Hand-over after the visit to the start-up that protects mountain villages from bears.

They want a quadcopter with landing skids that patrols the forest edge at night, finds a bear with an infrared camera, lights it up with a floodlight and, as a last resort, sprays repellent. Wardens will fly it, not pilots by trade. The first craft must reach them this season, and after that they expect about 40 a year. It is a premium product: a failure at night costs them more than a dear part.

What they need:
- 24 minutes of hover with everything on board.
- No more than 16 kg ready to fly. One person lifts it with one hand from above.
- It rides standing on its skids in a pick-up, 1.1 m between the wheel arches and 0.9 m under the cover. Getting it ready to fly takes no tools.
- Rain and wet snow: IP44.
- Light and camera each aim anywhere from the horizon to straight down.
- It lands on rough grass with slopes up to 15 degrees. Light, camera and spray stay at least 150 mm off the ground.
- Batteries and repellent are changed in the field without tools, and changing a can must not upset the aim.
- The spray must shut by itself if its power or arming is lost.

The repellent is fixed, because it is the one their authority has approved: an aerosol can 58 mm across and 180 mm long, with a one-inch valve cup and a 4 mm stem that stands 8 mm proud. It sprays in any position and takes 30 N to open.

They have no workshop. A damaged arm should be something that we can replace without scrapping the body.

---

**What a night patrol asks of the craft**

My mass budget is 12.5 kg, but I estimate the pieces with wiring at about 14.1 kg, so I size for the heavier figure. That is 138 N, or 35 N a rotor in hover. For gusts I want twice the weight in thrust: 74 N a rotor, 296 N in all. The handle takes 140 N, which is only the weight at rest. A hasty lift jerks it, so before release handle and hood must be worked out for three times the permitted 16 kg, 471 N. For a hard landing I take three times the weight, 104 N a leg.

**Rotor size against 24 minutes**

Two packs of 22.2 V and 18 Ah hold 799 Wh, of which I use 80%, 639 Wh. At 1.93 kg each they must store 207 Wh/kg, so they need high-energy cells. With 710 mm propellers a rotor needs about 207 W of ideal power in hover. At 75% efficiency that is 276 W at the shaft and about 330 W from the pack. The craft then draws 1,350 W and hovers for 28 minutes at sea level. Propellers of 560 mm would need about 420 W each and give 22 minutes, so they lose.

The motors stand 615 mm from the centre and 870 mm from their neighbours, which leaves 160 mm between discs. Folding arms would shrink the craft further, but with only the blades folded inward it is already 0.96 m square. Arm hinges would add play for nothing, so the arms are fixed and the blades fold.

The packs are in series. In parallel, hover would draw 61 A instead of 30 A, through heavier leads.

**Packs that stand upright through the frame**

A pack measures 65 by 74 by 180 mm. Lying flat it needs 65 mm of height, and the body has only about 60 mm below the frame and 61 mm above it. So both packs stand side by side in a well through the frame and reach 36 mm above the deck into a hood. Four thumb screws free the hood. It stays plugged in on service loops and tips back onto the deck, held by a lanyard.

Hood, handle and mast are one sintered PA12 piece. The thumb screws enter aluminium posts on the frame, so lifting does not pull on the deck.

**Arms and the box that holds them**

Each arm is a 30 by 27 mm phenolic laminate tube. At full thrust the moment at the guide's face is 74 N × 356 mm = 26 N m. Over a section modulus of 912 mm³ that gives 29 MPa, against about 50 MPa for the laminate. Carbon tube would be stiffer. I choose laminate because it does not conduct beside the power board and does not screen the aerials from the ground. The price is flex, which I come back to below.

Inside the body the tube sits in a guide and a socket 76 mm apart, which see about 426 and 352 N. Two 2 mm laminate plates, 40 mm apart and joined by tabbed webs, make a box beam around them. A load-bearing shell would save those plates, but 1.7 mm formed ASA is a poor place for such point loads. The shell keeps weather out and carries the deck.

**Motors with their electronics inside**

Hover takes 276 W at 227 rad/s, or 1.2 N m, and full thrust takes 2.6 N m. The outrunner kit is rated at 1.5 N m with a 2.6 N m peak. The mass centre lies about 20 mm forward, so the front pair hover at nearly 1.3 N m.

The shaft runs in two 10 × 19 × 5 bearings, and the lower one carries the lift. The speed controller sits in the aluminium base under the stator. That keeps the phase leads short and puts its heat into metal in the downwash.

A blade weighs about 50 g and pulls roughly 0.9 kN at 3,200 rpm. Its 5 mm shoulder bolt is therefore held on both sides, by the hub and by a plate.

**Skids, legs and a rail for the payload**

The skids stand 624 mm apart on legs that lean out 15 degrees. All gear tubes are 20 by 17 mm laminate. If the feet could spread freely, a hard landing would put 104 N × 181 mm = 19 N m into the upper cross tube at its block, about 50 MPa and no margin. A lower cross tube ties the two sides. Taking the elbows as hinges, the lever falls to 75 mm and the stress to about 21 MPa.

Light, camera and spray hang on a rail between the front legs. Under the belly they would need hardpoints of their own, because the thin shell can't carry them.

**Aiming, and a spray that shuts**

A 40 × 20 servo tilts the lamp. The lamp weighs about 0.5 kg with its centre within 15 mm of the axis, so it needs under 0.1 N m of the servo's rated 0.66. The camera turns about its own middle on a small flat motor.

I could press a moving nozzle onto a fixed can, but then the aim moves with every shot and every can. Instead the head is fixed and the can slides 4 mm into it. A servo crank works a lever behind the can. At the end of the stroke the valve and return spring ask 42 N and the closing spring 34 N. At the 10 mm crank that makes about 0.56 N m, against 0.66 rated and 2 at stall. The closing spring pushes a dead servo back with 0.1 to 0.3 N m. One thumb screw frees the trigger housing, and the can comes out behind.

**Making 40 a year**

Few pieces deserve tooling. Tubes are sawn, laminate plates routed and aluminium plates cut by laser. The highly loaded fittings are milled or turned from 6061, and the gear's 20 tees, elbows and skid tips are sintered PA12. Shell halves and deck are formed from ASA sheet, which asks for draft and an even wall.

The blades need tooling too. Twist and camber can't be cut from sheet, so I mould them in glass-filled nylon, 160 of each hand a year. Their moulds should be ordered first.

**Wires**

Motor leads run inside the arms. Payload leads leave the belly through three glands and end in sealed plugs. Each arm has its own 20 A fuse. Either of two red switches cuts all drives and the lamp.

**Building and repairing it**

The gear comes first, then light and spray on the rail. The frame is lowered into the lower shell and both are bolted to the gear from below. The upper shell is bonded on. Arms with finished motors slide in with their collars, which are then bonded to the shell, and the deck, packs, hood and propellers follow. To change an arm, I take off hood and deck, unplug its leads, draw one cross bolt and loosen the collar.

**Check against the brief**

- Hover, 24 minutes: not shown yet at 1,000 m. There the air is 9% thinner, so hover takes about 1,415 W, and 1,550 W with the 0.9 kg I allow for the parachute named below. The packs' 639 Wh then last 24.7 minutes, 3% spare on an assumed efficiency. Thrust and power have to be measured, and if the time falls short the packs must grow. Packs of 16 Ah would last only 22.
- Mass, 16 kg: about 14.1 kg estimated, and up to 15 with the parachute, to be weighed.
- One-hand lift: missed so far. The handle is fitted, but handle, hood walls and the flange at the thumb screws have to be worked out for 471 N and then tested.
- Pick-up: met, 0.96 m wide with blades folded and 0.80 m high, within 1.1 and 0.9 m.
- Ready without tools: met, the blades swing out by hand.
- IP44: to be tested. The motors are open to air and rely on potted windings and a drain slit. A 1 mm wire would get in through a 2 mm slit and open vents, so the slit is 0.8 mm and a mesh with 0.5 mm openings is bonded under the bell's vents. That leaves the air two fifths of the way out that a 2 mm slit would. Cooling therefore has to be tested, and so does whether rain and wet snow still drain. Servos, satellite receiver, camera and its motor are specified without an IP rating and need one.
- Aim from horizon to straight down: met, both tilt from 0 to 90 degrees down.
- Slope, 15 degrees: met at rest. Nose downhill is worst, with 194 mm of base ahead of a mass centre no higher than 508 mm: 21 degrees. A hard landing on one skid puts 208 N on each of its legs, and the gear has still to be worked out for that.
- Payload height, 150 mm: met, about 190 mm at the spray unit.
- Packs and can without tools: met by thumb screws, and the aim stays because the head does.
- The approved can: its size and valve fit; opening it is to be tested.
- Spray shuts when power or arming is lost: to be tested against the servo's own friction. If that wins, servo or spring must change.
- Arm replaceable: met, only a cross bolt and the collar's clamp hold it.
- Finding, lighting and spraying a bear: reach not shown, to be worked out and tested, for the spray in the rotors' downwash.
- Wardens as pilots: open until automatic flight is set up and tried with them.
- 40 a year: assembly hours have still to be worked out.
- First craft this season: depends on the blade moulds, the packs, the parachute, the handle and hood, and the tests of the motors' cooling and draining. Cost: not costed.

The weak spots come from my own trade-offs and stay open. With a modulus of 7 GPa an arm tip rises about 15 mm at full thrust, and the tube about 0.9 mm at the collar. The shell has to follow that, which is to be tested. With 0.7 kg on its tip an arm swings near 13 Hz, which the rotors pass on the way to 36 Hz in hover. The run-up and the controller's filter have to be worked out for it. The battery liner is bonded in above the power board, so changing that board means cutting the bond; screws must replace it. And a quadcopter that loses one motor comes down. As 14 kg could then hit someone, it needs a parachute before release, one that opens by itself and stops the rotors. I allow 0.9 kg for it. Its place, clear of hood, mast and rotors, and its hold on the frame have still to be worked out. The height it needs to open has to be tested, and whenever the craft flies lower than that, nobody may be under it. Four changes due before release are not in the model yet: its handle and hood are not worked out for 471 N, it has no parachute, its battery liner is still bonded, and its servos, satellite receiver, camera and camera motor have no IP rating.

design.py (build123d, millimetres) builds the pieces and their assembly, and ends with product, the parts list, where each made piece names the folder of its shop programs. Its other words: bodies: what moves as one, the first standing still; joins: how the copies of a body hold; joints: a tree, each at 0 in the pose drawn; stops: copies that meet at the end of a range; followers: pushed along until they touch; springs: their two ends; cables: drawn only; order: each copy with the way it comes from, and how far; show: about six seconds of the product at work; yearly: how many are made in a year; spec: the ratings, loads, sizes and flows of such a product; drives: what moves each axis; tools: tool points with their payload; balances: it walks, flies, swims or balances; harnesses: wires and cables with their ends, holds and runs, cut to length. Part 1 of 4:

FILE: design.py
"""Bear-deterrent quadcopter: closed shell, four tube arms with folding propellers, braced skids, floodlight, infrared camera and spray."""
import functools
import math

from build123d import *


X, Y, Z = Vector(1, 0, 0), Vector(0, 1, 0), Vector(0, 0, 1)
CUT = Mode.SUBTRACT
SIDES = (1, -1)


def corners(x, y):
    return [(x, -y), (x, y), (-x, y), (-x, -y)]


def polar(radius, angle):
    return (radius * math.cos(math.radians(angle)), radius * math.sin(math.radians(angle)))


def circle_of(radius, count, start=0):
    return [polar(radius, start + 360 * k / count) for k in range(count)]


# ---- Holes. A jig hole is (mouth, direction, diameter, drilled depth, tapped depth).
PITCH = {2: 0.4, 2.5: 0.45, 3: 0.5, 4: 0.7, 6: 1}
TAP_DRILL = {2.5: 2.05, 3: 2.5, 4: 3.3, 6: 5}
CLEAR = {2: 2.4, 2.5: 2.9, 3: 3.4, 4: 4.5}
PILOT = 2.3  # for 2.9 thread-forming screws
INSERT_D, INSERT_L = 5, 8  # M4 heat-set insert
SMALL_INSERT_D, SMALL_INSERT_L = 4, 6  # M3
M12_HOLE = 12.2

# ---- Layout. Front is -y.
ARM_Z, MOTOR_R = 508, 615
ROTORS = {"front right": (-45, 50, -1), "rear right": (45, -43, 1), "rear left": (135, 42, -1), "front left": (-135, -48, 1)}  # arm, propeller, hand

WALL = 1.7
BALL_R, BALL_H = 238, 95
NECK_W, NECK_L, NECK_R, DRAFT = 314, 358, 57, 3
NECK_H, NECK_EDGE, BELLY_H, BELLY_EDGE, BLEND = 81, 3, 84, 6, 6
CONE = [(150, 54), (190, 53), (226, 47), (250, 40), (272, 30.5), (291, 19)]  # along the arm, radius
MOUTH, GLUE_LINE = 297, 0.09
SHELL_TURN = 45  # a shell half is drawn with its cones along x and y
FLANGE, SCREW_INSET = 17, 10
CORNER_SCREW = polar(NECK_R - SCREW_INSET, 45)
DECK_SCREWS = [*corners(NECK_W / 2 - SCREW_INSET, 52), *corners(50, NECK_L / 2 - SCREW_INSET),
               *corners(NECK_W / 2 - NECK_R + CORNER_SCREW[0], NECK_L / 2 - NECK_R + CORNER_SCREW[1])]
GASKET_T, GASKET_GAP, RING_T, LIMITER_D, SEAL_WASHER_T, POST_HOLE = 3, 2, 3, 6, 0.8, 5.4
DECK_T, DECK_LAP, DECK_SKIRT, DECK_EDGE = 1.8, 4, 11, 4.5
DECK_TOP = NECK_H + GASKET_GAP + DECK_T
HATCH, HOOD_KEY, KEY_HOLE = (140, 176, 6), (0, -95), 7  # the key lets the hood on one way only
HOOD_SCREWS = corners(76, 102)
SWITCHES, SWITCH_HOLE = [(122, -12), (122, 45)], 22.4
VENT = (0, -145)
GLANDS = {"light": (-141, -70), "camera": (60, -95), "spray": (141, 95)}
GLAND_L, GLAND_BORE = 20, 4.2

# ---- Hood, from the deck's top
HOOD_ARCH = [(96, 0), (80, 37), (58, 71), (31, 90), (0, 95)]
HOOD_BASE_W, HOOD_TOP_W, HOOD_EDGE, HOOD_WALL = 150, 130, 15, 2
HOOD_FLANGE, HOOD_FLANGE_TOP = (168, 220, 9), 5
VALLEY_R, VALLEY_AXIS, VALLEY_FLOOR, VALLEY_EDGE = 30, -58, 77, 10  # the trough under the handle
MAST_Y, MAST_D, MAST_TOP, MAST_ROOF, MAST_RIB = 57, 70, 158, 5, (14, 6)
RECEIVER_SEAL = (53, 41)
RECEIVER_SCREWS = circle_of(14, 2)
HANDLE_PATH = [(-91, 0), (-67, 62), (-43, 116), (-24, 138), (0, 144), (30, 144)]
HANDLE_W, HANDLE_T = 22, 20
TIE_BAR, TIE_BAR_D = (0, 76, 24), 5  # across the foot of the mast, for the leads and the lanyard
LANYARD = [((14, 73, DECK_TOP + TIE_BAR[2]), -Y), ((42, 50, 116), X), ((66, 50, 84), -Z), ((67, 68, 39), Y), ((76, 97, 40), Y)]  # from the tie bar to a deck post
AERIAL_FOOT, AERIAL_TURN, AERIAL_RISE, AERIAL_L, STAY_AT = (45, 92, 26), 40, 47, 178, 36

PLATE_T, FRAME_H = 2, 20
PLATE_TOP = FRAME_H + PLATE_T
PLATE_ARM = [(120, -120), (208, -44), (260, -22), (260, 22), (208, 44)]
LINER, LINER_WALL, LINER_LEDGE, LINER_FLARE, LINER_THROAT, LINER_TOP = (138, 78, 3), 1.2, 7, (3, 8), 44, 58  # room for packs 5% swollen
WELL = (LINER[0] + 3.2, LINER[1] + 3.2, 4.5)
SIDE_WINDOW, SIDE_WINDOW_X = (36, 130, 10), 130
ARM_WINDOW, ARM_WINDOW_R = (34, 28, 10), 143
LOWER_END_WINDOW, UPPER_END_WINDOW = ((124, 84, 14), 102), ((68, 56, 14), 118)  # size, y
BLOCK_W, BLOCK_SCREW = 44, 18.5
SOCKET_R, SOCKET_L, SOCKET_STEP, SOCKET_BORE = 178, 20, 3, 24
GUIDE_R, GUIDE_L = 254, 10
WEB, WEB_Y, WEB_TABS, TAB_L, TAB_SLOT, TAB_RELIEF = (144, 250), 23.3, (160, 230), 14, PLATE_T + 0.2, 2.4  # the arms' webs reach in to the well's
WELL_WEB, WELL_WEB_X, WELL_TABS = (-150, 150), 81.5, (-138, -75, -15, 15, 75, 138)
SPACERS = [*corners(160, 45), *corners(70, 160)]
TRAY, TRAY_T, TRAY_POSTS, TRAY_DROP, PAD_T = (163, 81, 6), 4, corners(76.5, 28), 40, 3
PACK, PACK_X = (65, 74, 180), 33  # 6S 18 Ah
PACK_Z = -PLATE_TOP - TRAY_DROP + PAD_T
STRAP_W, STRAP_T, STRAP_X = 20, 1.2, 42
STRAP_BAR, STRAP_Y, STRAP_Z, STRAP_LUG_Z = (5.5, 7), 44.5, LINER_TOP + 3, LINER_TOP - 6  # each strap stays on two bars of the liner
DECK_POST_D, DECK_POST_L = 10, DECK_TOP - DECK_T - RING_T - PLATE_TOP
DECK_POST_HOLES = [((0, 0, z), way, 4, 13, 9) for z, way in ((0, Z), (DECK_POST_L, -Z))]
BOARD_T, BOARD_POST = 1.6, 10
POWER_BOARD, POWER_CHAMFER, POWER_WELL = (212, 176), 18, (LINER[0] + 4, LINER[1] + 4, 4)
POWER_POSTS = [*corners(98, 48), (24, -80), (-28, 72)]
BATTERY_PLUGS, ARM_PLUGS, ARM_SIGNALS = [(-52, 58), (-12, 58)], corners(80, 62), corners(76, 78)
XT90_PITCH, XT90_HOLE = 11, 4.8
SOCKETS = {  # on the power board: reference, family, place, turn, nets from pin 1. Neighbours differ in their pin count, so that their leads can't be swapped
    "controller power": ("J11", "GH", (-34, -81), 0, "+5V +5V CURRENT VOLTAGE GND GND"),
    "controller outputs": ("J12", "GH", (-12, -81), 0, "PWM4 PWM3 LIGHT_TILT DIM GND CAMERA_TILT TRIGGER ARMED PWM2 PWM1"),
    "controller data": ("J13", "GH", (10.6, -81), 0, "CANH CANL TX RX GND LIVE GND"),
    "radio": ("J14", "GH", (22, 82), 0, "+12V GND TX RX VIDEO GND"),
    "satellite": ("J15", "GH", (-10, 82), 0, "MAST_5V CANH CANL GND"),
    "switches": ("J16", "XH", (100, -6), 90, "PILOT ON ON RUN -"),
    "light": ("J17", "XH", (-100, -34), 90, "LAMP GND DIM_OUT TILT_6V GND LIGHT_TILT_OUT"),
    "camera": ("J18", "GH", (100, -30), 90, "CAMERA_5V GND VIDEO GIMBAL_5V GND CAMERA_TILT_OUT"),
    "spray": ("J19", "XH", (100, 24), 90, "SPRAY_6V GND TRIGGER_OUT ARMED_OUT"),
}
CONTROLLER_Y, CONTROLLER, CONTROLLER_TRAY = -128, (84, 44, 13), (112, 54, 6)
DAMPERS, DAMPER_H = corners(50, 20), 12
CONTROLLER_Z, CONTROLLER_PORTS, PORT_Y = PLATE_TOP + DAMPER_H + PLATE_T, {name: row[2][0] for name, row in SOCKETS.items() if "controller" in name}, 16
RADIO_Y, RADIO_Z, RADIO, RADIO_SCREWS, RADIO_EAR_T = 125, PLATE_TOP + BOARD_POST, (78, 30, 15), circle_of(43, 2), 2
RADIO_PORT, SMA_L = SOCKETS["radio"][2][0], 5

# ---- Arms
ARM_D, ARM_WALL = 30, 1.5
ARM_SEAT = 30.2  # for tube within 0.1; socket and guide are screwed down on a mandrel
ARM_START, ARM_END = SOCKET_R - SOCKET_L / 2 + SOCKET_STEP, MOTOR_R + 27
ARM_L, LEAD_HOLE = ARM_END - ARM_START, 16
ARM_HOLES = [((ARM_D / 2, 0, SOCKET_R - ARM_START), -X, 4.1, ARM_D + 2, 0), ((ARM_D / 2, 0, MOTOR_R - ARM_START), -X, LEAD_HOLE, 11, 0)]
PLUG = [(11, 0), (13.45, 0), (13.45, 17.2), (12.65, 18), (11, 18)]
TUBE_CAP = [*PLUG[:4], (0, 18), (0, 16), (11, 16)]
BLOCK_HOLES = [((s * BLOCK_SCREW, t * FRAME_H, 0), -Y * t, 3, 10, 7.5) for s in SIDES for t in SIDES]
SOCKET_HOLES = [*BLOCK_HOLES, ((0, FRAME_H, 0), -Y, 4.1, 9, 0), ((0, -FRAME_H, 0), Y, 4, 10, 7)]
COLLAR_D, COLLAR_L, SPIGOT_D, SPIGOT_L = 39, 21, 34.1, 8  # the spigot floats in its glue, and the tube lines the collar up
LUG_W, LUG_H, LUG_L, COLLAR_SLIT, CROSS_SLIT, CROSS_SLIT_Y = 12, 27, 8, 2, 1, 6
COLLAR_SCREW = (LUG_W / 2, 23.2, COLLAR_L - LUG_L / 2)
COLLAR_HOLES = [(COLLAR_SCREW, -X, CLEAR[3], LUG_W / 2 + 0.5, 0), ((-LUG_W / 2, *COLLAR_SCREW[1:]), X, 3, 8, 6.5)]
SEAL_Z, SEAL_W, SEAL_D = 4, 2.2, 32.4  # groove for an O-ring 30 x 1.5

# ---- Motors
MOTOR_D = 87
POD_CLAMP = dict(bore=ARM_D, width=52, height=18, thick=10, pitch=42, screw=3)
POD_CLAMP_X, CLAMP_GAP, POD_CAP_D, POD_CAP_EAR = 19, 0.5, 36, 8
POD_Z, POD_T, CLINCH_HOLE, POD_WINDOW = POD_CLAMP["height"], 2, 4.2, 18
SADDLE_W, SADDLE_FOOT, SADDLE_SEAT, SADDLE_RIM, POD_SEAL = 27.4, 9.5, POD_Z - GASKET_GAP, POD_Z - 0.2, (24, LEAD_HOLE - 1)
POD_NUTS, POD_SCREWS = corners(POD_CLAMP_X, POD_CLAMP["pitch"] / 2), [polar(40, a) for a in (35, 145, 215, 325)]
BASE_Z, CEILING, BASE_TOP, STATOR_Z, STATOR_H, POST_TOP = POD_Z + POD_T, 30, 33, 36, 15, 55
BEARING = (10, 19, 5)  # 6800
SEAT_R = BEARING[1] / 2 + 0.005  # H7, with retaining compound
BEARINGS_Z = (36, POST_TOP - BEARING[2])
BEARING_SPACER = (12.6, 10.2, BEARINGS_Z[1] - BEARINGS_Z[0] - BEARING[2])
MOTOR_BASE = [(37, BASE_Z), (42.8, BASE_Z), (43.5, 20.7), (43.5, 32.5), (43, BASE_TOP), (15, BASE_TOP), (15, STATOR_Z), (13, STATOR_Z), (13, 54.5), (12.5, POST_TOP),
              (9.8, POST_TOP), (SEAT_R, 54.7), (SEAT_R, 50), (8.25, 50), (8.25, 41), (SEAT_R, 41), (SEAT_R, 30.3), (9.8, CEILING), (37, CEILING)]
ESC_D, ESC_SPACER, ESC_SCREWS = 72, 3, circle_of(21, 3, 60)
ESC_PITCH, ESC_SIGNAL, WIRE_HOLE = 5.5, (-4.5, 0), 2.4
ESC_Z = CEILING - ESC_SPACER - BOARD_T
BULK, BULK_R, BULK_TURNS, BULK_PITCH, BULK_LEAD = (8, 20), 29.2, (90, 180, 270), 3.5, 0.6  # electrolytic capacitors that lie in notches of the board
BULK_NOTCH, BULK_PAD = (BULK_R - BULK[0] / 2 - 0.1, BULK[1] / 2 + 0.5), BULK[1] / 2 + 2.8
PHASES, PHASE_PAD_X, ESC_FLAT = [(33.5, -9), (33.5, 0), (33.5, 9)], 25, 30
THERMAL_PAD, THERMAL_PAD_X = (16, 26, 2.5), 19  # squeezed to 2 by the transistors
BASE_HOLES = [*[((*p, BASE_Z), Z, 3, 10, 7.5) for p in POD_SCREWS], *[((*p, CEILING), Z, 2.5, 6, 4.5) for p in ESC_SCREWS],
              *[((*p, CEILING), Z, 4, 6, 0) for p in PHASES]]
STATOR_D, TEETH, POLES, AIR_GAP = 81, 36, 42, 0.3
BELL_RIM, AIR_SLIT = STATOR_Z + STATOR_H, 0.8  # cooling air and rain leave through the slit; a 1 mm wire stays out
FLUX_RING = [(42.25, BASE_TOP + AIR_SLIT), (43.5, BASE_TOP + AIR_SLIT), (43.5, 53), (42.25, 53)]
BELL_Z, HUB_Z = POST_TOP + 1, 62
BELL = [(40, BELL_RIM), (41.9, BELL_RIM), (42.2, 51.3), (42.2, 53), (43.5, 53), (43.5, 54.5), (42.5, 55.5), (17, 58.5), (16, 59.5), (16, HUB_Z), (5.3, HUB_Z), (5, 61.7), (5, BELL_Z), (18, BELL_Z), (40, 53.5)]
HUB_SCREWS = circle_of(11.5, 4, 45)  # four M3 on a 23 circle
BELL_VENTS = [((*p, 58), -Z, 11, 9, 0) for p in circle_of(28, 12, 15)]
BELL_HOLES = [*[((*p, HUB_Z), -Z, 3, 9, 7.5) for p in HUB_SCREWS], *BELL_VENTS]
BELL_MESH = [(r, BELL_Z - (r - 18) * 2.5 / 22 - drop) for r, drop in ((20, 0.45), (35.5, 0.45), (35.5, 0.05), (20, 0.05))]  # follows the bell's inner face; drawn without its openings
SHAFT_Z, PILOT_D = BEARINGS_Z[0] + 0.2, 14
SHAFT = [(0, SHAFT_Z), (4.6, SHAFT_Z), (5, 36.6), (5, 55.5), (5.02, BELL_Z), (5.02, HUB_Z), (6.98, HUB_Z), (6.98, 64), (0, 64)]
SHAFT_HOLES = [((0, 0, SHAFT_Z), Z, 4, 12, 8.5)]

# ---- Propellers, 28 inch. Blades are paired to 0.1 g, and each bell is balanced with its hub
HINGE_R, HUB_L, HUB_T, HUB_BLOCK, HUB_PLATE_T = 24, 76, 7, (25, 25, 4), 2
ROOT_D, ROOT_T, BUSH_D, WASHER_T = 20, 5.7, 7, 0.8
DISC_T, DISC_H = 0.5, 0.7  # disc spring, 1.0 high when free: 250 N on the blade's root
HUB_H = HUB_T + ROOT_T + 2 * WASHER_T + DISC_H
HINGES = circle_of(HINGE_R, 2)
HUB_PLATE_HOLES, HUB_PLATE_SEATS = ([((*p, HUB_PLATE_T), -Z, d, 5, 0) for p in points] for points, d in ((HUB_SCREWS, CLEAR[3]), (HINGES, 5.05)))
BLADE_BUSH = [(2.55, -2.7), (3.2, -2.7), (3.45, -2.2), (3.45, 2.7), (2.55, 2.7)]
BLADE_ROOT = [(0, 9, -9, 5.4, 0), (15, 9, -9, 5.4, 0), (30, 10, -15, 5.2, 8), (45, 12, -27, 4.8, 17), (61, 13, -40, 4.4, 23)]  # x, leading, trailing, thickness, pitch
BLADE_WING = [BLADE_ROOT[-1], (125, 13, -37, 4, 18), (189, 12, -33, 3.4, 14.5), (253, 10, -29, 2.8, 12), (317, 6, -24, 2.1, 10)]
BLADE_TIP = [BLADE_WING[-1], (331, -2, -23, 1.6, 10)]
BLADE = (BLADE_ROOT, BLADE_WING, BLADE_TIP)
FOIL = [(0, 0), (0.03, 0.45), (0.12, 0.82), (0.3, 1), (0.55, 0.86), (0.8, 0.56), (0.97, 0.36), (1, 0)]  # share of chord, of thickness
CAMBER = 0.12
FOLD = (-105.6, 104.2)  # where a blade meets the hub's block
SWUNG = {"front left blade A": 2.5, "rear right blade B": 2}

# ---- Landing gear. Each side frame is set in a jig before its pinch screws are drawn
TUBE_D, TUBE_WALL, SLEEVE_D, SLEEVE_BORE, BAND_D, BAND_W = 20, 1.5, 26, 20.2, 28, 9
PINCH_R, PINCH_D, PINCH_W, PINCH_HEAD, PINCH_NUT, SLIT = 14, 9, 12, 5, 4, 2
SKID_X, SKID_Z, SKID_L, LEG_Y, LEAN = 312, BAND_D / 2, 490, 141, 15
TUBE_CLAMP = dict(bore=TUBE_D, width=40, height=15, thick=12, pitch=29, screw=4)
CLAMP_H, CLAMP_BOLT = TUBE_CLAMP["height"], TUBE_CLAMP["pitch"] / 2
CROSS_Z, RAIL_Z = ARM_Z - BELLY_H - CLAMP_H, 333
LEG_COS, LEG_SIN = polar(1, LEAN)
BRACE_UP, RAIL_UP, ELBOW_UP = 66, (RAIL_Z - SKID_Z) / LEG_COS, (CROSS_Z - SKID_Z) / LEG_COS  # along a leg, from the skid
TEE_STOP, ELBOW_STOP, ELBOW_L, ELBOW_R = 14, 20, 50, 22  # a tube ends so far from the crossing
LEG_L, BRACE_L = ELBOW_UP - TEE_STOP - ELBOW_STOP, 2 * (LEG_Y - TEE_STOP)
LOWER_L, RAIL_L, UPPER_L = (2 * (SKID_X - up * LEG_SIN - stop) for up, stop in ((BRACE_UP, TEE_STOP), (RAIL_UP, TEE_STOP), (ELBOW_UP, ELBOW_STOP)))
RAIL_WAY, DOWN_LEG = Vector(0, LEG_SIN, LEG_COS), Vector(LEG_SIN, 0, -LEG_COS)
# A pinch is (the sleeve's mouth, its axis outward, the side of the lug, the screw's distance from the mouth, the slit's length).
SKID_TEE = dict(run=52, branch=50, way=Z, pinches=[(-Y * 26, -Y, Z, 5, 12), (Z * 50, Z, Y, 5, 22)])
BRACE_TEE = dict(run=30, branch=44, way=Z, pinches=[(Y * 15, Y, -Z, 15, 30), (Z * 44, Z, -Y, 5, 20)])
RAIL_TEE = dict(run=34, branch=35, way=RAIL_WAY, pinches=[(Y * 17, Y, -Z, 17, 34), (RAIL_WAY * 35, RAIL_WAY, RAIL_WAY.cross(X), 5, 14)])
ELBOW_PINCHES = [(-X * ELBOW_L, -X, Z, 5, 22), (DOWN_LEG * ELBOW_L, DOWN_LEG, DOWN_LEG.cross(Y), 5, 22)]
TIP_SOCKET, TIP_W = 36, 22
TIP_PINCHES = [(-Y * TIP_SOCKET, -Y, Z, 5, 18)]
TIP = [(-14, -12), (18, -13), (52, 27), (42, 37), (-14, 9)]
TIP_WINDOW = [(9, -8), (16, -8), (45, 26), (40, 31), (9, 15)]
HARDPOINT_X, HARDPOINT_T, HARDPOINT_H, HARDPOINT_SCREWS = 125, 8, BELLY_H - WALL - PLATE_TOP, (-56, 24)
HARDPOINT = [(-21, 0), (20, 0), (29.5, HARDPOINT_H - 12), (29.5, HARDPOINT_H), (18.5, HARDPOINT_H), (18, HARDPOINT_H - 14), (8, 12), (-10, 12),
             (-49, HARDPOINT_H - 13), (-50, HARDPOINT_H), (-62, HARDPOINT_H), (-62, HARDPOINT_H - 14)]
HARDPOINT_HOLES = [*[((s * CLAMP_BOLT, 0, 0), Y, 4, 11, 8) for s in SIDES], *[((x, HARDPOINT_H, 0), -Y, 3, 10, 7.5) for x in HARDPOINT_SCREWS]]
STRIP_W = 22
PILOT_SLEEVE, BELLY_HOLE = (7, 4.3, 5), 7.4  # it pilots the shell, and takes the bolt's preload past it
GEAR_BLOCK_HOLES = [((s * CLAMP_BOLT, CLAMP_H, 0), -Y, CLEAR[4], 2 * CLAMP_H + 3, 0) for s in SIDES]
SLEEVE_SEAT = (PILOT_SLEEVE[0] + 0.1, PILOT_SLEEVE[2] - WALL)
RAIL_PIN, RAIL_PIN_IN = 3, 6  # keeps the rail from turning
RAIL_HOLES = [((0, TUBE_D / 2, z), -Y, RAIL_PIN, TUBE_D + 2, 0) for z in (RAIL_PIN_IN, RAIL_L - RAIL_PIN_IN)]

# ---- Floodlight, from its tilt axis, with the beam along z
LAMP_X, YOKE_L, YOKE_DROP, LAMP_TILT = -102, 82, 25, 26
YOKE_X, YOKE_T, PIVOT_D, PIVOT_SCREWS = 76, TUBE_CLAMP["thick"], 30, circle_of(11, 4, 45)
LAMP_RIM, LAMP_FLOOR, LAMP_BACK, LAMP_FLAT, LAMP_FLAT_END = 17, -30, -44, 59, 11
BEZEL_THREAD, BEZEL_BACK, BEZEL_R = (126, 1), 12, 65
LAMP_HOUSING = [(0, LAMP_BACK), (31, LAMP_BACK), (42, -34), (60, -14), (60, BEZEL_BACK), (BEZEL_THREAD[0] / 2, BEZEL_BACK), (BEZEL_THREAD[0] / 2, LAMP_RIM), (56, LAMP_RIM), (56, -14.5),
                (42, LAMP_FLOOR), (0, LAMP_FLOOR)]
FIN_SLOTS, FIN_SLOT_W, FIN_H = (-29.5, -20.5, -8, 8, 20.5, 29.5), 6.5, 11
LED_BOARD_D, LED_BOARD_T, LED_SCREWS, LAMP_LEAD_HOLE = 76, 1, circle_of(20, 4, 45), 8
LED_TOP = LAMP_FLOOR + LED_BOARD_T
LED_STRING = [(15, 0), (30, -30), (30, 0), (30, 30)]  # radius, angle
LEDS = [polar(radius, angle + 90 * k) for k in range(4) for radius, angle in LED_STRING]
CATCH_TURN, CATCH_W, CATCH_SCREW = -16, 9, 4.5
CATCH = [(60, -1), (62.5, -1), (62.5, 9), (67.5, 9), (67.5, 19), (BEZEL_R, 19), (BEZEL_R, 11.3), (60, 11.3)]  # it bears on the bezel and keeps it from turning
CATCH_HOLES = [((CATCH[1][0], CATCH_SCREW, 0), -X, CLEAR[3], 5, 0)]
HORN_SCREWS = circle_of(7, 2, 90)
LAMP_HOLES = [((LAMP_FLAT, 0, 0), -X, 6.1, 8, 0), *[((-LAMP_FLAT, 0, z), X, 3, 7, 5) for _, z in HORN_SCREWS],
              *[((*p, LAMP_FLOOR), -Z, 3, 9, 6) for p in LED_SCREWS], ((0, 0, LAMP_BACK), Z, LAMP_LEAD_HOLE, 18, 0),
              ((*polar(CATCH[0][0], CATCH_TURN), CATCH_SCREW), -Vector(polar(1, CATCH_TURN)), 3, 7, 5.5)]
LENS_D, LENS_FACE, LENS_FLANGE, LENS_T, LENS_Z, LENS_SEAL = 122, 118.4, 2, 4, LAMP_RIM + 0.8, (121.6, 116, 1)
FLUTES, FLUTE_PITCH, FLUTE_D, FLUTE_DEPTH, FLUTE_TURN, FLUTE_FIELD = 27, 4, 12, 0.2, 36, 56
BEZEL = [(BEZEL_THREAD[0] / 2, BEZEL_BACK), (BEZEL_R, BEZEL_BACK), (BEZEL_R, 20.5), (64.5, 21), (59.6, 21), (59.6, LENS_Z + LENS_FLANGE), (61.4, LENS_Z + LENS_FLANGE), (61.4, LAMP_RIM),
         (63.2, LAMP_RIM), (63.2, 15.5), (BEZEL_THREAD[0] / 2, 15.5)]  # its lip clamps the lens, and its ledge stops on the housing's rim
TRUNNION = [(0, -10), (2.4, -10), (3, -9.4), (3, -1.5), (2.3, -1.5), (2.3, 0), (7, 0), (7, 15.3), (6.5, 15.8), (3.98, 15.8), (3.98, 30), (3.5, 30.5), (0, 30.5)]
DRIVER_X, DRIVER = -148, (24, 26, 28)
SERVO, SERVO_MID, SERVO_EARS, SERVO_DOWN, SERVO_UP, SERVO_TOP, SPLINE_D = (40.4, 20), -10.1, 54.5, 26.7, 10, 15.4, 5.9  # standard servo, 25-tooth spline
SERVO_HOLES = [(SERVO_MID + x, y) for x, y in corners(24.75, 5)]

# ---- Spray unit, from the can's axis under the rail, with y toward the can's base
SPRAY_X, SPRAY_DROP, SPRAY_PITCH = 145, 90, 8
CAN_D, CAN_CUP, CAN_BASE, CAN_DOME = 58, -75, 105, 8
CUP_D, CUP_RIM, CUP_DEPTH, STEM_D, STEM_PROUD, STEM_L = 25.4, 32.5, 5, 4, 8, 15  # one-inch aerosol valve, EN 14848
LOST_MOTION, VALVE_TRAVEL = 1.5, 2.5  # the stem rests so far off its seat; the valve is fully open from 1 on
STROKE, OVERTRAVEL = LOST_MOTION + VALVE_TRAVEL, 3  # the plunger gives so far where a can is long or its valve short
CAN_BORE, CRADLE_D, CRADLE_Y = 58.8, 66, (-16, 14)
CAGE_T, CAGE_X, CAGE_Y, CAGE_BOTTOM, CAGE_TOP = 3, 44, (-21, 27), -48, SPRAY_DROP - CLAMP_H - PLATE_T
CRADLE_SCREWS, BRIDGE_SCREWS, BRIDGE_H = [(-11, -24), (9, -24)], [(-6, 66), (22, 66)], 22
CAGE_WINDOWS = [(3, 39, 30, 40), (3, -37, 36, 12)]  # y, z, length, height
SPRAY_CLAMPS, CAGE_TOP_SCREWS = (10, 28), [(-39, -15), (-39, 8)]
ARMING_BOX, ARMING_Y, ARMING_Z, ARMING_SCREWS = (30, 22, 36), 4, -1, [(4, 12), (4, -12)]
SPINE, SPINE_Y, SPINE_SCREWS, BREECH_SCREW, BREECH_WALL = 10, (-94, 131), (-90, -83, -8, 6), 116, 4
SPINE_X = SPINE - CAGE_X
SPINE_HOLES = [*[((-SPINE / 2, y, 0), X, CLEAR[3], SPINE + 2, 0) for y in SPINE_SCREWS[:2]],
               *[((-SPINE / 2, y, 0), X, d, SPINE + 4, SPINE + 1.5) for y, d in ((SPINE_SCREWS[2], 3), (SPINE_SCREWS[3], 3), (BREECH_SCREW, 4))]]
HEAD_Y, HEAD_BACK, SPRING_SEAT, NOZZLE_Y, NOZZLE_Z = -96, CAN_CUP - STROKE, -87, -108, -9
STEM_SEAT, STEM_SOCKET_Y, STEM_SOCKET_L, STEM_SEAL_W = CAN_CUP - STEM_PROUD - LOST_MOTION, HEAD_BACK - 0.5, 3, 1.3
STEM_SOCKET = [(3.3, 0), (4.9, 0), (4.9, STEM_SOCKET_L), (2.85, STEM_SOCKET_L), (2.85, STEM_SOCKET_L - STEM_SEAL_W), (2.1, STEM_SOCKET_L - STEM_SEAL_W),
               (2.1, 1.2)]  # coned slip fit, with the gland of an O-ring 4 x 1
HEAD_PLATE = [(-62, 7), (-64, 14), (-28, 43), (-15, 43), (10, 28), (10, 9), (-20, 9), (-24, 7)]
HEAD_SCREWS = [(-55, 13), (-2, 20), (-21, 36)]
NOZZLE = [(3, -8), (5.5, -8), (5.95, -7.5), (5.95, 0), (10.5, 0), (10.5, 3), (9.5, 4), (1, 4), (1, 0), (3, -1.2)]
NOZZLE_HOLES = [((*p, NOZZLE[6][1]), -Z, 3, 6, 0) for p in circle_of(7.8, 4, 20)]  # for a pin spanner
CAMERA_X, CAMERA_AXIS, CAMERA_ELBOW, CAMERA_ARM_X, CAMERA_ARM_T = -82, (-114, 37), (-64, 62), -57, 9
CAMERA, TILT_MOTOR_D, TILT_SCREWS = (28, 30, 32), 24, circle_of(6, 2)

PUSHER_D, PUSHER_FLOOR, PLUNGER_HEAD, PLUNGER_L, CLIP_Z = 15, 2, 18, 25, 17
PUSHER = [(1.6, 0), (28.5, 0), (29, 0.5), (29, 3), (PUSHER_D / 2, 3), (PUSHER_D / 2, CLIP_Z), (7.15, CLIP_Z), (7.15, 18.1), (PUSHER_D / 2, 18.1), (PUSHER_D / 2, 19.2),
          (7.2, 19.5), (5.7, 19.5), (5.7, PUSHER_FLOOR), (1.6, PUSHER_FLOOR)]
PLUNGER = [(0, -2.8), (1.1, -2.8), (1.5, -2.4), (1.5, PUSHER_FLOOR + OVERTRAVEL), (3.8, PUSHER_FLOOR + OVERTRAVEL), (3.8, PLUNGER_HEAD), (5.6, PLUNGER_HEAD), (5.6, 20),
           (3, 20), (3, 24.3), (0.5, PLUNGER_L), (0, PLUNGER_L)]
PLUNGER_THREAD = 3  # its nut sets the can's seat, 1 either way
BREECH_FLOOR, TRIGGER_FRONT, LEVER_FACE = CAN_BASE + 4.5, CAN_BASE + CLIP_Z - STROKE, CAN_BASE + PLUNGER_L
LEVER_ARM, LEVER_T, LEVER_W, LEVER_ENDS, LEVER_PIN, LEVER_PIN_L, LEVER_SWING = 17, 6, 8, (-11, 39), 4, 20, 12.6
LEVER_Y, CLOSER_Z, TONGUE = LEVER_FACE + LEVER_W / 2, 16, 3
ROLLER, ROLLER_SHIM = (3, 10, 4), 1.5  # 623
CRANK_R, CRANK_T, CRANK_SEAT, CRANK_REST, CRANK_SWING, CRANK_Z = 10, 5.5, 3.4, 40, 44, 26
CRANK_Y = LEVER_FACE + LEVER_W + ROLLER[1] / 2 - polar(CRANK_R, CRANK_REST)[1]
CRANK_TOP = SERVO_TOP - CRANK_SEAT + CRANK_T
TRIGGER_WALL = -CRANK_TOP - ROLLER_SHIM - ROLLER[2] / 2
TRIGGER_X = (TRIGGER_WALL - 8, 10.5)
TRIGGER = [(110, -30), (144, -30), (149, -3), (177, 10), (177, 39.5), (162, 46), (110, 46)]
TRIGGER_ROOM = [(TRIGGER_FRONT, -10.5), (142, -10.5), (150, 11), (156, 15.5), (174.5, 15.5), (174.5, 36.5), (TRIGGER_FRONT, 36.5)]
TRIGGER_SCREWS = [(121, 41), (157, 41), (157, 8), (121, -22)]
RETURN_SPRING = dict(wire=1.2, outer=18, active_coils=4, free_length=26, fitted_length=CAN_CUP + CUP_DEPTH - SPRING_SEAT, ends="closed")  # 9 to 12 N
OVERTRAVEL_SPRING = dict(wire=1.4, outer=11, active_coils=5, free_length=22.5, fitted_length=PLUNGER_HEAD - PUSHER_FLOOR, ends="closed")  # 50 to 70 N
CLOSING_SPRING = dict(wire=1.1, outer=11, active_coils=6, free_length=26.5, fitted_length=18.5, ends="closed")  # 17 to 34 N: it turns a dead servo back
CLOSER_SEAT = LEVER_FACE - CLOSING_SPRING["fitted_length"]


# ---------------------------------------------------------------- Features
def at(point, z=Z, x=None):
    return Location(Plane(Vector(point), x_dir=x, z_dir=z))


def block(xs, ys, zs, mode=Mode.ADD):
    with Locations((min(xs), min(ys), min(zs))):
        Box(*(abs(b - a) for a, b in (xs, ys, zs)), align=Align.MIN, mode=mode)


def rod(d, start, way, length, mode=Mode.ADD):
    with Locations(at(start, way)):
        Cylinder(d / 2, length, align=(Align.CENTER, Align.CENTER, Align.MIN), mode=mode)


def lead_in(d, mouth, way, size=0.6):
    """Chamfers the mouth of a bore that runs along way."""
    with Locations(at(mouth, way)):
        Cone(d / 2 + size, d / 2 - size, 2 * size, align=(Align.CENTER, Align.CENTER, Align.MIN), mode=CUT)


def hexagon(flats, start, way, length, mode=Mode.ADD, x=None):
    with BuildSketch(Plane(at(start, way, x))) as shape:
        RegularPolygon(flats / 2, 6, major_radius=False)
    extrude(shape.sketch, length, mode=mode)


def outline(points, radius=0, plane=Plane.XY):
    with BuildSketch(plane) as shape:
        with BuildLine():
            Polyline(*points, close=True)
        make_face()
        if radius:
            fillet(shape.vertices(), radius)
    return shape.sketch


def side_profile(points, xs, radius=0, mode=Mode.ADD):
    """A profile of (y, z) points, extruded across x."""
    extrude(outline(points, radius, Plane.YZ.offset(xs[0])), xs[1] - xs[0], dir=X, mode=mode)


def turned(profile):
    revolve(outline(profile, plane=Plane.XZ), Axis.Z)


def circles(points, d, mode=CUT):
    with Locations(*points):
        Circle(d / 2, mode=mode)


def drilled(holes):
    for mouth, way, d, depth, tapped in holes:
        core = TAP_DRILL[d] if tapped else d
        rod(core, mouth, way, depth - 0.3 * core, CUT)
        if tapped:
            rod(d, mouth, way, tapped, CUT)


def round_piece(profile, holes=()):
    with BuildPart() as piece:
        turned(profile)
        drilled(holes)
    return piece.part


def ring(outside, inside, length):
    with BuildPart() as piece:
        with BuildSketch():
            Circle(outside / 2)
            Circle(inside / 2, mode=CUT)
        extrude(amount=length)
    return piece.part


# ---------------------------------------------------------------- Shell, deck and hood
def neck_outline(inset, **how):
    RectangleRounded(NECK_W - 2 * inset, NECK_L - 2 * inset, NECK_R - inset, **how)


def hull(inset, height, edge, reach=MOUTH):
    """Half of the body, so far inside its skin: ball, neck and four cones, blended."""
    with BuildPart() as cone:
        with BuildSketch():
            with BuildLine():
                flank = Spline(*[(x - inset * k / 14, r - inset) for k, (x, r) in enumerate(CONE)])
                Polyline(flank @ 1, (reach + inset, (flank @ 1).Y), (reach + inset, 0), (CONE[0][0], 0), flank @ 0)
            make_face()
        revolve(axis=Axis.X, revolution_arc=180)
    with BuildPart() as body:
        with BuildSketch(Plane.XZ):
            with BuildLine():
                arc = EllipticalCenterArc((0, 0), BALL_R - inset, BALL_H - inset, start_angle=0, arc_size=52)
                Polyline(arc @ 1, (0, (arc @ 1).Y), (0, 0), arc @ 0)
            make_face()
        revolve(axis=Axis.Z)
        with BuildPart() as neck:
            with BuildSketch(Plane.XY.offset(height - inset)):
                neck_outline(inset, rotation=SHELL_TURN)
            extrude(amount=10 + inset - height, taper=-DRAFT)
            fillet(neck.edges().group_by(Axis.Z)[-1], edge - inset)
        with PolarLocations(0, 4):
            add(cone.part)
        fillet([e for e in body.edges().filter_by(GeomType.BSPLINE) if 3 < (e @ 0.5).Z < 72], BLEND + inset)
    return body.part


def shell_half(height, edge):
    trim = MOUTH - GLUE_LINE
    with BuildPart() as shell:
        add(hull(0, height, edge))
        add(hull(WALL, height, edge), mode=CUT)
        block((-trim, trim), (-trim, trim), (GLUE_LINE, BALL_H), Mode.INTERSECT)
    return shell.part


def make_upper_shell():
    with BuildPart() as shell:
        add(shell_half(NECK_H, NECK_EDGE))
        with BuildSketch(Plane.XY.offset(NECK_H).rotated((0, 0, SHELL_TURN))):
            neck_outline(FLANGE)
            circles(DECK_SCREWS, CLEAR[3], Mode.ADD)
        extrude(amount=2 * WALL, both=True, mode=CUT)
    return shell.part


BELLY_BOLTS = [(x, y + s * CLAMP_BOLT) for x, y in corners(HARDPOINT_X, LEG_Y) for s in SIDES]


def make_lower_shell():
    """Drawn belly up, as it lies on its tool."""
    with BuildPart() as shell:
        add(shell_half(BELLY_H, BELLY_EDGE))
        with BuildSketch(Plane.XY.offset(BELLY_H).rotated((0, 0, SHELL_TURN))):
            circles(BELLY_BOLTS, BELLY_HOLE, Mode.ADD)
            circles([(x, -y) for x, y in GLANDS.values()], M12_HOLE, Mode.ADD)
        extrude(amount=2 * WALL, both=True, mode=CUT)
    return shell.part


def make_seam_strip():
    """Backs the shell's seam between two cones"""
    radius, half, sweep = BALL_R - WALL - 0.1, 10, 60
    edge = radius * math.sqrt(1 - (half / (BALL_H - WALL)) ** 2)
    with BuildPart() as strip:
        with BuildSketch(Plane.XZ.rotated((0, 0, -sweep / 2))):
            with BuildLine():
                arc = ThreePointArc((edge, -half), (radius, 0), (edge, half))
                Polyline(arc @ 1, (edge - 2.2, half), (edge - 2.2, -half), arc @ 0)
            make_face()
        revolve(axis=Axis.Z, revolution_arc=sweep)
    return strip.part


def lid(inset, depth=DECK_SKIRT):
    with BuildPart() as body:
        with BuildSketch(Plane.XY.offset(-inset)):
            neck_outline(inset - DECK_LAP)
        extrude(amount=inset - depth, taper=-3)
        fillet(body.edges().group_by(Axis.Z)[-1], DECK_EDGE - inset)
    return body.part


def make_deck():
    with BuildPart() as deck:
        add(lid(0))
        add(lid(DECK_T), mode=CUT)
        with BuildSketch():
            RectangleRounded(*HATCH)
            for points, d in ((DECK_SCREWS, CLEAR[3]), (HOOD_SCREWS, POST_HOLE), ([HOOD_KEY], KEY_HOLE), (SWITCHES, SWITCH_HOLE), ([VENT], M12_HOLE)):
                circles(points, d, Mode.ADD)
        extrude(amount=-2 * DECK_T, mode=CUT)
    return deck.part


DECK_RING_HOLES = [((*p, RING_T), -Z, 3, 6, 4.5) for p in DECK_SCREWS]
HATCH_RING_HOLES = [((*p, RING_T), -Z, POST_HOLE, 6, 0) for p in HOOD_SCREWS]


def make_deck_ring():
    """Nut ring under the shell's flange"""
    with BuildPart() as nut_ring:
        with BuildSketch():
            neck_outline(SCREW_INSET - 5)
            neck_outline(SCREW_INSET + 5, mode=CUT)
        extrude(amount=RING_T)
        drilled(DECK_RING_HOLES)
    return nut_ring.part


def make_deck_gasket():
    with BuildPart() as gasket:
        with BuildSketch():
            neck_outline(NECK_EDGE)
            neck_outline(FLANGE, mode=CUT)
            circles(DECK_SCREWS, LIMITER_D)
        extrude(amount=GASKET_T)
    return gasket.part


def make_hatch_ring():
    """Stiffens the deck under the hood's gasket"""
    with BuildPart() as nut_ring:
        with BuildSketch():
            RectangleRounded(*HOOD_FLANGE)
            RectangleRounded(HOOD_FLANGE[0] - 16, HOOD_FLANGE[1] - 16, 20, mode=CUT)
        extrude(amount=RING_T)
        drilled(HATCH_RING_HOLES)
    return nut_ring.part


def make_hood_gasket():
    with BuildPart() as gasket:
        with BuildSketch():
            RectangleRounded(HOOD_FLANGE[0] - 4, HOOD_FLANGE[1] - 4, 36)
            RectangleRounded(HOOD_FLANGE[0] - 20, HOOD_FLANGE[1] - 20, 28, mode=CUT)
        extrude(amount=GASKET_T)
    return gasket.part


@functools.cache
def arch(inset):
    points = [(y - inset * math.cos(k * 0.38) * (y > 0), z - inset * math.sin(k * 0.38)) for k, (y, z) in enumerate(HOOD_ARCH)]
    base, top, high = HOOD_BASE_W / 2 - inset, HOOD_TOP_W / 2 - inset, HOOD_ARCH[-1][1] + 3
    with BuildPart() as body:
        with BuildSketch(Plane.YZ):
            with BuildLine():
                crown = Spline(*points, *[(-y, z) for y, z in points[-2::-1]])
                Line(crown @ 1, crown @ 0)
            make_face()
        extrude(amount=HOOD_BASE_W, both=True)
        extrude(outline([(-base, 0), (base, 0), (top, high), (-top, high)], plane=Plane.XZ), HOOD_FLANGE[1], both=True, mode=Mode.INTERSECT)
        fillet(body.edges().sort_by(SortBy.LENGTH)[-2:], HOOD_EDGE - inset)
        with Locations(at((0, 0, VALLEY_AXIS), X, -Z)):
            Torus(VALLEY_FLOOR - VALLEY_AXIS + VALLEY_R, VALLEY_R + inset, mode=CUT)
        fillet([e for e in body.edges() if e.bounding_box().min.Z > 1 and abs((e @ 0.5).X) < VALLEY_R + inset], VALLEY_EDGE - inset)
        split(bisect_by=Plane.XY.offset(GASKET_GAP))
    return body.part


AERIAL_WAY = Vector(*polar(math.cos(math.radians(AERIAL_RISE)), AERIAL_TURN), math.sin(math.radians(AERIAL_RISE)))
AERIAL_SEAT, AERIAL_BOSS = Vector(AERIAL_FOOT), 18


def handle():
    with BuildPart() as grip:
        with BuildLine():
            path = Spline(*[(0, y, z) for y, z in HANDLE_PATH])
        with BuildSketch(Plane(path @ 0, x_dir=X, z_dir=path % 0)):
            RectangleRounded(HANDLE_W, HANDLE_T, 8)
        sweep(path=path)
        split(bisect_by=Plane.XY.offset(HOOD_FLANGE_TOP - 0.5))
    return grip.part


def mast():
    with BuildPart() as tower:
        rod(MAST_D, (0, MAST_Y, HOOD_FLANGE_TOP), Z, MAST_TOP - HOOD_FLANGE_TOP)
        fillet(tower.edges().sort_by(Axis.Z)[-1], 5)
        with BuildSketch(Plane((0, MAST_Y - MAST_D / 2, HOOD_FLANGE_TOP))):  # rib under the handle
            RectangleRounded(MAST_RIB[0], 2 * MAST_RIB[1], 4)
        extrude(amount=HANDLE_PATH[-1][1] - HOOD_FLANGE_TOP)
    return tower.part


def make_hood():
    """Hood, mast and handle are one piece, so that no joint lies in the handle's load path."""
    eye, root = AERIAL_SEAT + AERIAL_WAY * STAY_AT, Vector(24, MAST_Y + 22, 72)
    with BuildPart() as hood:
        add(arch(0))
        with BuildSketch(Plane.XY.offset(GASKET_GAP)):
            RectangleRounded(*HOOD_FLANGE)
        extrude(amount=HOOD_FLANGE_TOP - GASKET_GAP)
        add(mast())
        add(handle())
        rod(7, root, eye - root, (eye - root).length)  # the aerial's stay
        add(arch(HOOD_WALL), mode=CUT)
        rod(MAST_D - 2 * HOOD_WALL, (0, MAST_Y, 0), Z, MAST_TOP - MAST_ROOF, CUT)
        rod(17, eye - AERIAL_WAY * 5, AERIAL_WAY, 10)
        rod(13.4, eye - AERIAL_WAY * 15, AERIAL_WAY, 30, CUT)
        rod(15, AERIAL_SEAT, -AERIAL_WAY, AERIAL_BOSS)
        rod(6.5, AERIAL_SEAT, -AERIAL_WAY, AERIAL_BOSS, CUT)  # SMA bulkhead
        rod(TIE_BAR_D, Vector(TIE_BAR) - X * 22, X, 44)
        for side in SIDES:
            block((side * 20, side * 24), (TIE_BAR[1] - 3, TIE_BAR[1] + 8.5), (TIE_BAR[2] - 3, TIE_BAR[2] + 3))
        rod(KEY_HOLE - 1.5, (*HOOD_KEY, HOOD_FLANGE_TOP - 1), -Z, 14)
        for point in HOOD_SCREWS:
            rod(10, (*point, 0), Z, GASKET_GAP)  # limits the gasket's squeeze
            rod(CLEAR[4], (*point, 0), Z, HOOD_FLANGE_TOP, CUT)
        with BuildSketch(Plane((0, MAST_Y, MAST_TOP))):
            Circle(6)
            circles(RECEIVER_SCREWS, CLEAR[3], Mode.ADD)
        extrude(amount=-MAST_ROOF, mode=CUT)
        with Locations((0, MAST_Y, MAST_TOP - GASKET_GAP)):
            add(ring(RECEIVER_SEAL[0] + 1, RECEIVER_SEAL[1] - 1, GASKET_GAP), mode=CUT)
    return hood.part


def make_receiver_gasket():
    return ring(*RECEIVER_SEAL, GASKET_T)


# ---------------------------------------------------------------- Frame
def on_arms(points):
    return [tuple(Vector(*p).rotate(Axis.Z, angle))[:2] for angle, _, _ in ROTORS.values() for p in points]


BLOCK_SCREWS = on_arms([(r, s * BLOCK_SCREW) for r in (SOCKET_R, GUIDE_R) for s in SIDES])
HARDPOINT_TOPS = [p for y in HARDPOINT_SCREWS for p in corners(HARDPOINT_X, LEG_Y + y)]
DAMPER_POINTS = [(x, CONTROLLER_Y + y) for x, y in DAMPERS]
RADIO_POINTS = [(x, RADIO_Y + y) for x, y in RADIO_SCREWS]


def frame_plate(screws, window, window_y, upper=False):
    with BuildPart() as plate:
        with BuildSketch():
            add(outline(on_arms(PLATE_ARM), 4))
            RectangleRounded(*WELL, mode=CUT)
            with PolarLocations(SIDE_WINDOW_X, 2):
                RectangleRounded(*SIDE_WINDOW, mode=CUT)
            with Locations(*circle_of(window_y, 2, 90)):
                RectangleRounded(*window, mode=CUT)
            circles([*BLOCK_SCREWS, *SPACERS, *screws], CLEAR[3])
            if upper:
                circles(HOOD_SCREWS, CLEAR[4])
                with PolarLocations(ARM_WINDOW_R, 4, 45):  # for the arm looms
                    RectangleRounded(*ARM_WINDOW, mode=CUT)
            circles(on_arms([(SOCKET_R, 0)]), 8)  # the arm's cross bolt seats on its socket
            with PolarLocations(0, 4, 45), Locations(*[(r, s * WEB_Y) for r in WEB_TABS for s in SIDES]):
                SlotCenterToCenter(TAB_L, TAB_SLOT, mode=CUT)
            with Locations(*[(s * WELL_WEB_X, y) for y in WELL_TABS for s in SIDES]):
                SlotCenterToCenter(TAB_L, TAB_SLOT, rotation=90, mode=CUT)
        extrude(amount=PLATE_T)
    return plate.part


def make_lower_plate():
    return frame_plate([*TRAY_POSTS, *HARDPOINT_TOPS], *LOWER_END_WINDOW)


def make_upper_plate():
    return frame_plate([*POWER_POSTS, *DAMPER_POINTS, *RADIO_POINTS], *UPPER_END_WINDOW, upper=True)


def web(ends, tabs, holes):
    """Stands with its tabs in both plates, and makes a box beam of them."""
    with BuildPart() as piece:
        with BuildSketch():
            with Locations((sum(ends) / 2, 0)):
                RectangleRounded(ends[1] - ends[0], 2 * FRAME_H, 2)
            with Locations(*[(r, 0) for r in tabs]):
                Rectangle(TAB_L, 2 * PLATE_TOP)
            circles([(r + x, y) for r in tabs for x, y in corners((TAB_L + TAB_RELIEF) / 2, FRAME_H)], TAB_RELIEF)
            circles([(sum(ends) / 2 + s * x, 0) for x in holes for s in SIDES], 20)
        extrude(amount=PLATE_T)
    return piece.part


def make_shear_web():
    return web(WEB, WEB_TABS, [18])


def make_well_web():
    return web(WELL_WEB, WELL_TABS, [16, 48, 88, 120])


def arm_block(length, step, holes):
    with BuildPart() as piece:
        with BuildSketch():
            RectangleRounded(BLOCK_W, 2 * FRAME_H, 1)
            Circle(SOCKET_BORE / 2, mode=CUT)
        extrude(amount=length / 2, both=True)
        rod(ARM_SEAT, (0, 0, length / 2), -Z, length - step, CUT)
        chamfer(piece.edges().group_by(Axis.Z)[-1].sort_by(SortBy.LENGTH)[-1], 0.5)
        drilled(holes)
    return piece.part


def make_arm_socket():
    return arm_block(SOCKET_L, SOCKET_STEP, SOCKET_HOLES)


def make_arm_guide():
    return arm_block(GUIDE_L, 0, BLOCK_HOLES)


def make_hardpoint():
    with BuildPart() as hardpoint:
        with BuildSketch():
            add(outline(HARDPOINT, 3.2))
        extrude(amount=HARDPOINT_T / 2, both=True)
        drilled(HARDPOINT_HOLES)
    return hardpoint.part


def tray(size, screws, screw=3, thickness=PLATE_T):
    with BuildPart() as piece:
        with BuildSketch():
            RectangleRounded(*size)
            circles(screws, CLEAR[screw])
        extrude(amount=thickness)
    return piece.part


def make_battery_tray():
    return tray(TRAY, TRAY_POSTS, thickness=TRAY_T)


def make_controller_tray():
    return tray(CONTROLLER_TRAY, DAMPERS)

def make_battery_pad():
    with BuildPart() as pad:
        with BuildSketch():
            RectangleRounded(LINER[0] - 2 * LINER_LEDGE - 2, LINER[1] - 2 * LINER_LEDGE - 2, 5)
        extrude(amount=PAD_T)
    return pad.part


def funnel(wall, floor):
    width, length, radius = LINER[0] + 2 * wall, LINER[1] + 2 * wall, LINER[2] + wall
    with BuildPart() as body:
        with BuildSketch(Plane.XY.offset(LINER_THROAT)) as throat:
            RectangleRounded(width, length, radius)
        with BuildSketch(Plane.XY.offset(LINER_TOP)):
            RectangleRounded(width + 2 * LINER_FLARE[0], length + 2 * LINER_FLARE[1] + 3 * wall, radius)
        loft()
        extrude(throat.sketch, floor - LINER_THROAT)
    return body.part


def make_battery_liner():
    """Leads the packs past the power board and both plates down to the tray."""
    floor = PACK_Z - PAD_T
    with BuildPart() as liner:
        add(funnel(LINER_WALL, floor))
        add(funnel(0, floor + LINER_WALL), mode=CUT)
        with BuildSketch(Plane.XY.offset(floor)):
            RectangleRounded(LINER[0] - 2 * LINER_LEDGE, LINER[1] - 2 * LINER_LEDGE, 5)
        extrude(amount=LINER_WALL, mode=CUT)
        with BuildSketch(*[Plane.XZ.offset(s * (STRAP_Y + STRAP_BAR[0] / 2)) for s in SIDES]):
            with Locations(*[(s * STRAP_X, STRAP_LUG_Z) for s in SIDES]):
                Trapezoid(STRAP_W + 26, STRAP_Z + STRAP_BAR[1] - STRAP_LUG_Z, 70, align=(Align.CENTER, Align.MIN))
            with Locations(*[(s * STRAP_X, LINER_TOP) for s in SIDES]):
                Rectangle(STRAP_W + 2, STRAP_Z - LINER_TOP, align=(Align.CENTER, Align.MIN), mode=CUT)
        extrude(amount=STRAP_BAR[0] / 2, both=True)
    return liner.part


def make_deck_post():
    """Takes the handle's pull from a thumb screw straight down to the frame."""
    with BuildPart() as post:
        rod(DECK_POST_D, (0, 0, 0), Z, DECK_POST_L)
        drilled(DECK_POST_HOLES)
    return post.part


def make_power_board():
    with BuildPart() as board:
        with BuildSketch() as shape:
            Rectangle(*POWER_BOARD)
            chamfer(shape.vertices(), POWER_CHAMFER)
            RectangleRounded(*POWER_WELL, mode=CUT)
            circles(POWER_POSTS, 3.2)
            circles([(x + s * XT90_PITCH / 2, y) for x, y in BATTERY_PLUGS for s in SIDES], XT90_HOLE)
        extrude(amount=BOARD_T)
    return board.part


# ---------------------------------------------------------------- Arms and motors
def make_arm_tube():
    with BuildPart() as tube:
        add(ring(ARM_D, ARM_D - 2 * ARM_WALL, ARM_L))
        drilled(ARM_HOLES)
    return tube.part


def make_tube_plug():
    return round_piece(PLUG)


def make_tube_cap():
    return round_piece(TUBE_CAP)


def collar_lug():
    with BuildPart() as band:
        with BuildSketch(Plane.XY.offset(COLLAR_L - LUG_L)) as shape:
            Circle(COLLAR_D / 2)
            RectangleRounded(LUG_W, LUG_H, 1, align=(Align.CENTER, Align.MIN))
            fillet([v for v in shape.vertices() if 1 < v.Y < COLLAR_D / 2], 1.6)
        extrude(amount=LUG_L)
    return band.part


def make_collar():
    lug = COLLAR_L - LUG_L
    with BuildPart() as collar:
        rod(SPIGOT_D, (0, 0, 0), -Z, SPIGOT_L)
        rod(COLLAR_D, (0, 0, 0), Z, lug)
        add(collar_lug())
        rod(ARM_SEAT, (0, 0, COLLAR_L), -Z, COLLAR_L + SPIGOT_L, CUT)
        chamfer([e for e in collar.edges().group_by(Axis.Z)[-1] if e.is_closed], 0.5)
        rod(SEAL_D, (0, 0, SEAL_Z), Z, SEAL_W, CUT)
        block((-COLLAR_SLIT / 2, COLLAR_SLIT / 2), (0, LUG_H), (lug, COLLAR_L), CUT)
        block((-COLLAR_D, COLLAR_D), (CROSS_SLIT_Y, LUG_H), (lug - CROSS_SLIT, lug), CUT)
        drilled(COLLAR_HOLES)
    return collar.part


def make_collar_lever():
    """Keyed and bonded on the hexagon head of the right rear collar's pinch screw; a quarter turn frees the clamp."""
    with BuildPart() as lever:
        with BuildSketch():
            add(outline([(-4, 0), (3, 0), (-1, 10), (3, 14), (16, 13), (16, 19), (-1, 21), (-8, 12)], 1.5))
            Circle(4.6)
        extrude(amount=6)
        hexagon(5.7, (0, 0, 6), -Z, 1.8, CUT, X)
    return lever.part


def clamp_holes(height, pitch, screw, **_):
    return [((s * pitch / 2, height, 0), -Y, CLEAR[screw], height + 2, 0) for s in SIDES]


def clamp_half(size):
    with BuildPart() as half:
        with BuildSketch() as shape:
            with Locations((0, CLAMP_GAP)):
                Rectangle(size["width"], size["height"] - CLAMP_GAP, align=(Align.CENTER, Align.MIN))
            fillet(shape.vertices().group_by(Axis.Y)[-1], 1.5)
            Circle(size["bore"] / 2, mode=CUT)
        extrude(amount=size["thick"] / 2, both=True)
        drilled(clamp_holes(**size))
    return half.part


def make_pod_clamp():
    return clamp_half(POD_CLAMP)


POD_CAP_HOLES = clamp_holes(POD_CAP_EAR, POD_CLAMP["pitch"], POD_CLAMP["screw"])


def make_pod_cap():
    with BuildPart() as cap:
        with BuildSketch() as shape:
            Circle(POD_CAP_D / 2)
            RectangleRounded(POD_CLAMP["width"], 2 * POD_CAP_EAR, 1.5)
            fillet([v for v in shape.vertices() if abs(abs(v.Y) - POD_CAP_EAR) < 0.01 and abs(v.X) < POD_CAP_D / 2], 2.2)
            Circle(ARM_D / 2, mode=CUT)
            split(bisect_by=Plane.XZ.offset(-CLAMP_GAP), keep=Keep.BOTTOM)
        extrude(amount=POD_CLAMP["thick"] / 2, both=True)
        drilled(POD_CAP_HOLES)
    return cap.part


def make_pod_plate():
    with BuildPart() as plate:
        with BuildSketch():
            Circle(MOTOR_D / 2 + 0.5)
            Circle(POD_WINDOW / 2, mode=CUT)
            circles(POD_NUTS, CLINCH_HOLE)
            circles(POD_SCREWS, CLEAR[3])
        extrude(amount=POD_T)
    return plate.part


def make_lead_saddle():
    """Closes the leads' way from the tube to the pod"""
    with BuildPart() as saddle:
        with BuildSketch(Plane.XY.offset(SADDLE_FOOT)):
            RectangleRounded(SADDLE_W, SADDLE_W, 1)
            Circle(POD_SEAL[1] / 2, mode=CUT)
        extrude(amount=SADDLE_RIM - SADDLE_FOOT)
        rod(POD_SEAL[0] + 0.2, Z * SADDLE_SEAT, Z, GASKET_GAP, CUT)
        rod(ARM_D + 0.05, -X * SADDLE_W, X, 2 * SADDLE_W, CUT)
    return saddle.part


def make_pod_gasket():
    return ring(*POD_SEAL, GASKET_T)


def make_motor_base():
    return round_piece(MOTOR_BASE, BASE_HOLES)


def make_motor_bell():
    return round_piece(BELL, BELL_HOLES)


def make_flux_ring():
    return round_piece(FLUX_RING)


def make_bell_mesh():
    return round_piece(BELL_MESH)


def make_motor_shaft():
    return round_piece(SHAFT, SHAFT_HOLES)


def make_bearing_spacer():
    return ring(*BEARING_SPACER)


def make_speed_controller():
    with BuildPart() as board:
        with BuildSketch():
            Circle(ESC_D / 2)
            circles(ESC_SCREWS, 2.7)
            circles(circle_of(ESC_PITCH / 2, 2, 90), WIRE_HOLE)
            for turn in BULK_TURNS:
                with Locations(Rot(0, 0, turn) * Pos(BULK_NOTCH[0], 0)):
                    RectangleRounded(ESC_D / 2, 2 * BULK_NOTCH[1], 1, align=(Align.MIN, Align.CENTER), mode=CUT)
            split(bisect_by=Plane.YZ.offset(ESC_FLAT), keep=Keep.BOTTOM)
        extrude(amount=BOARD_T)
    return board.part


def make_thermal_pad():
    with BuildPart() as pad:
        with BuildSketch():
            RectangleRounded(*THERMAL_PAD[:2], 1)
        extrude(amount=THERMAL_PAD[2])
    return pad.part


def make_hub():
    with BuildPart() as hub:
        with BuildSketch():
            SlotOverall(HUB_L, HUB_BLOCK[1])
        extrude(amount=HUB_T)
        with BuildSketch():
            RectangleRounded(*HUB_BLOCK)
        extrude(amount=HUB_H)
        with BuildSketch():
            Circle(PILOT_D / 2)
            circles(HUB_SCREWS, CLEAR[3], Mode.ADD)
            circles(HINGES, 4, Mode.ADD)
        extrude(amount=HUB_H, mode=CUT)
    return hub.part


def make_hub_plate():
    with BuildPart() as plate:
        with BuildSketch():
            SlotOverall(HUB_L, HUB_BLOCK[1])
            Circle(5, mode=CUT)
        extrude(amount=HUB_PLATE_T)
        drilled(HUB_PLATE_HOLES + HUB_PLATE_SEATS)
    return plate.part


def foil(row, hand, side):
    """The upper or lower curve of a blade section, from the leading to the trailing edge."""
    x, lead, trail, thick, pitch = row
    points = []
    for share, full in FOIL:
        y = lead + (trail - lead) * share
        camber = CAMBER * (lead - trail) * share * (1 - share) if pitch else 0
        points.append(Vector(x, hand * y, y * math.tan(math.radians(pitch)) + camber + side * full * thick / 2))
    return Edge.make_spline(points, parameters=[math.acos(1 - 2 * share) for share, _ in FOIL])
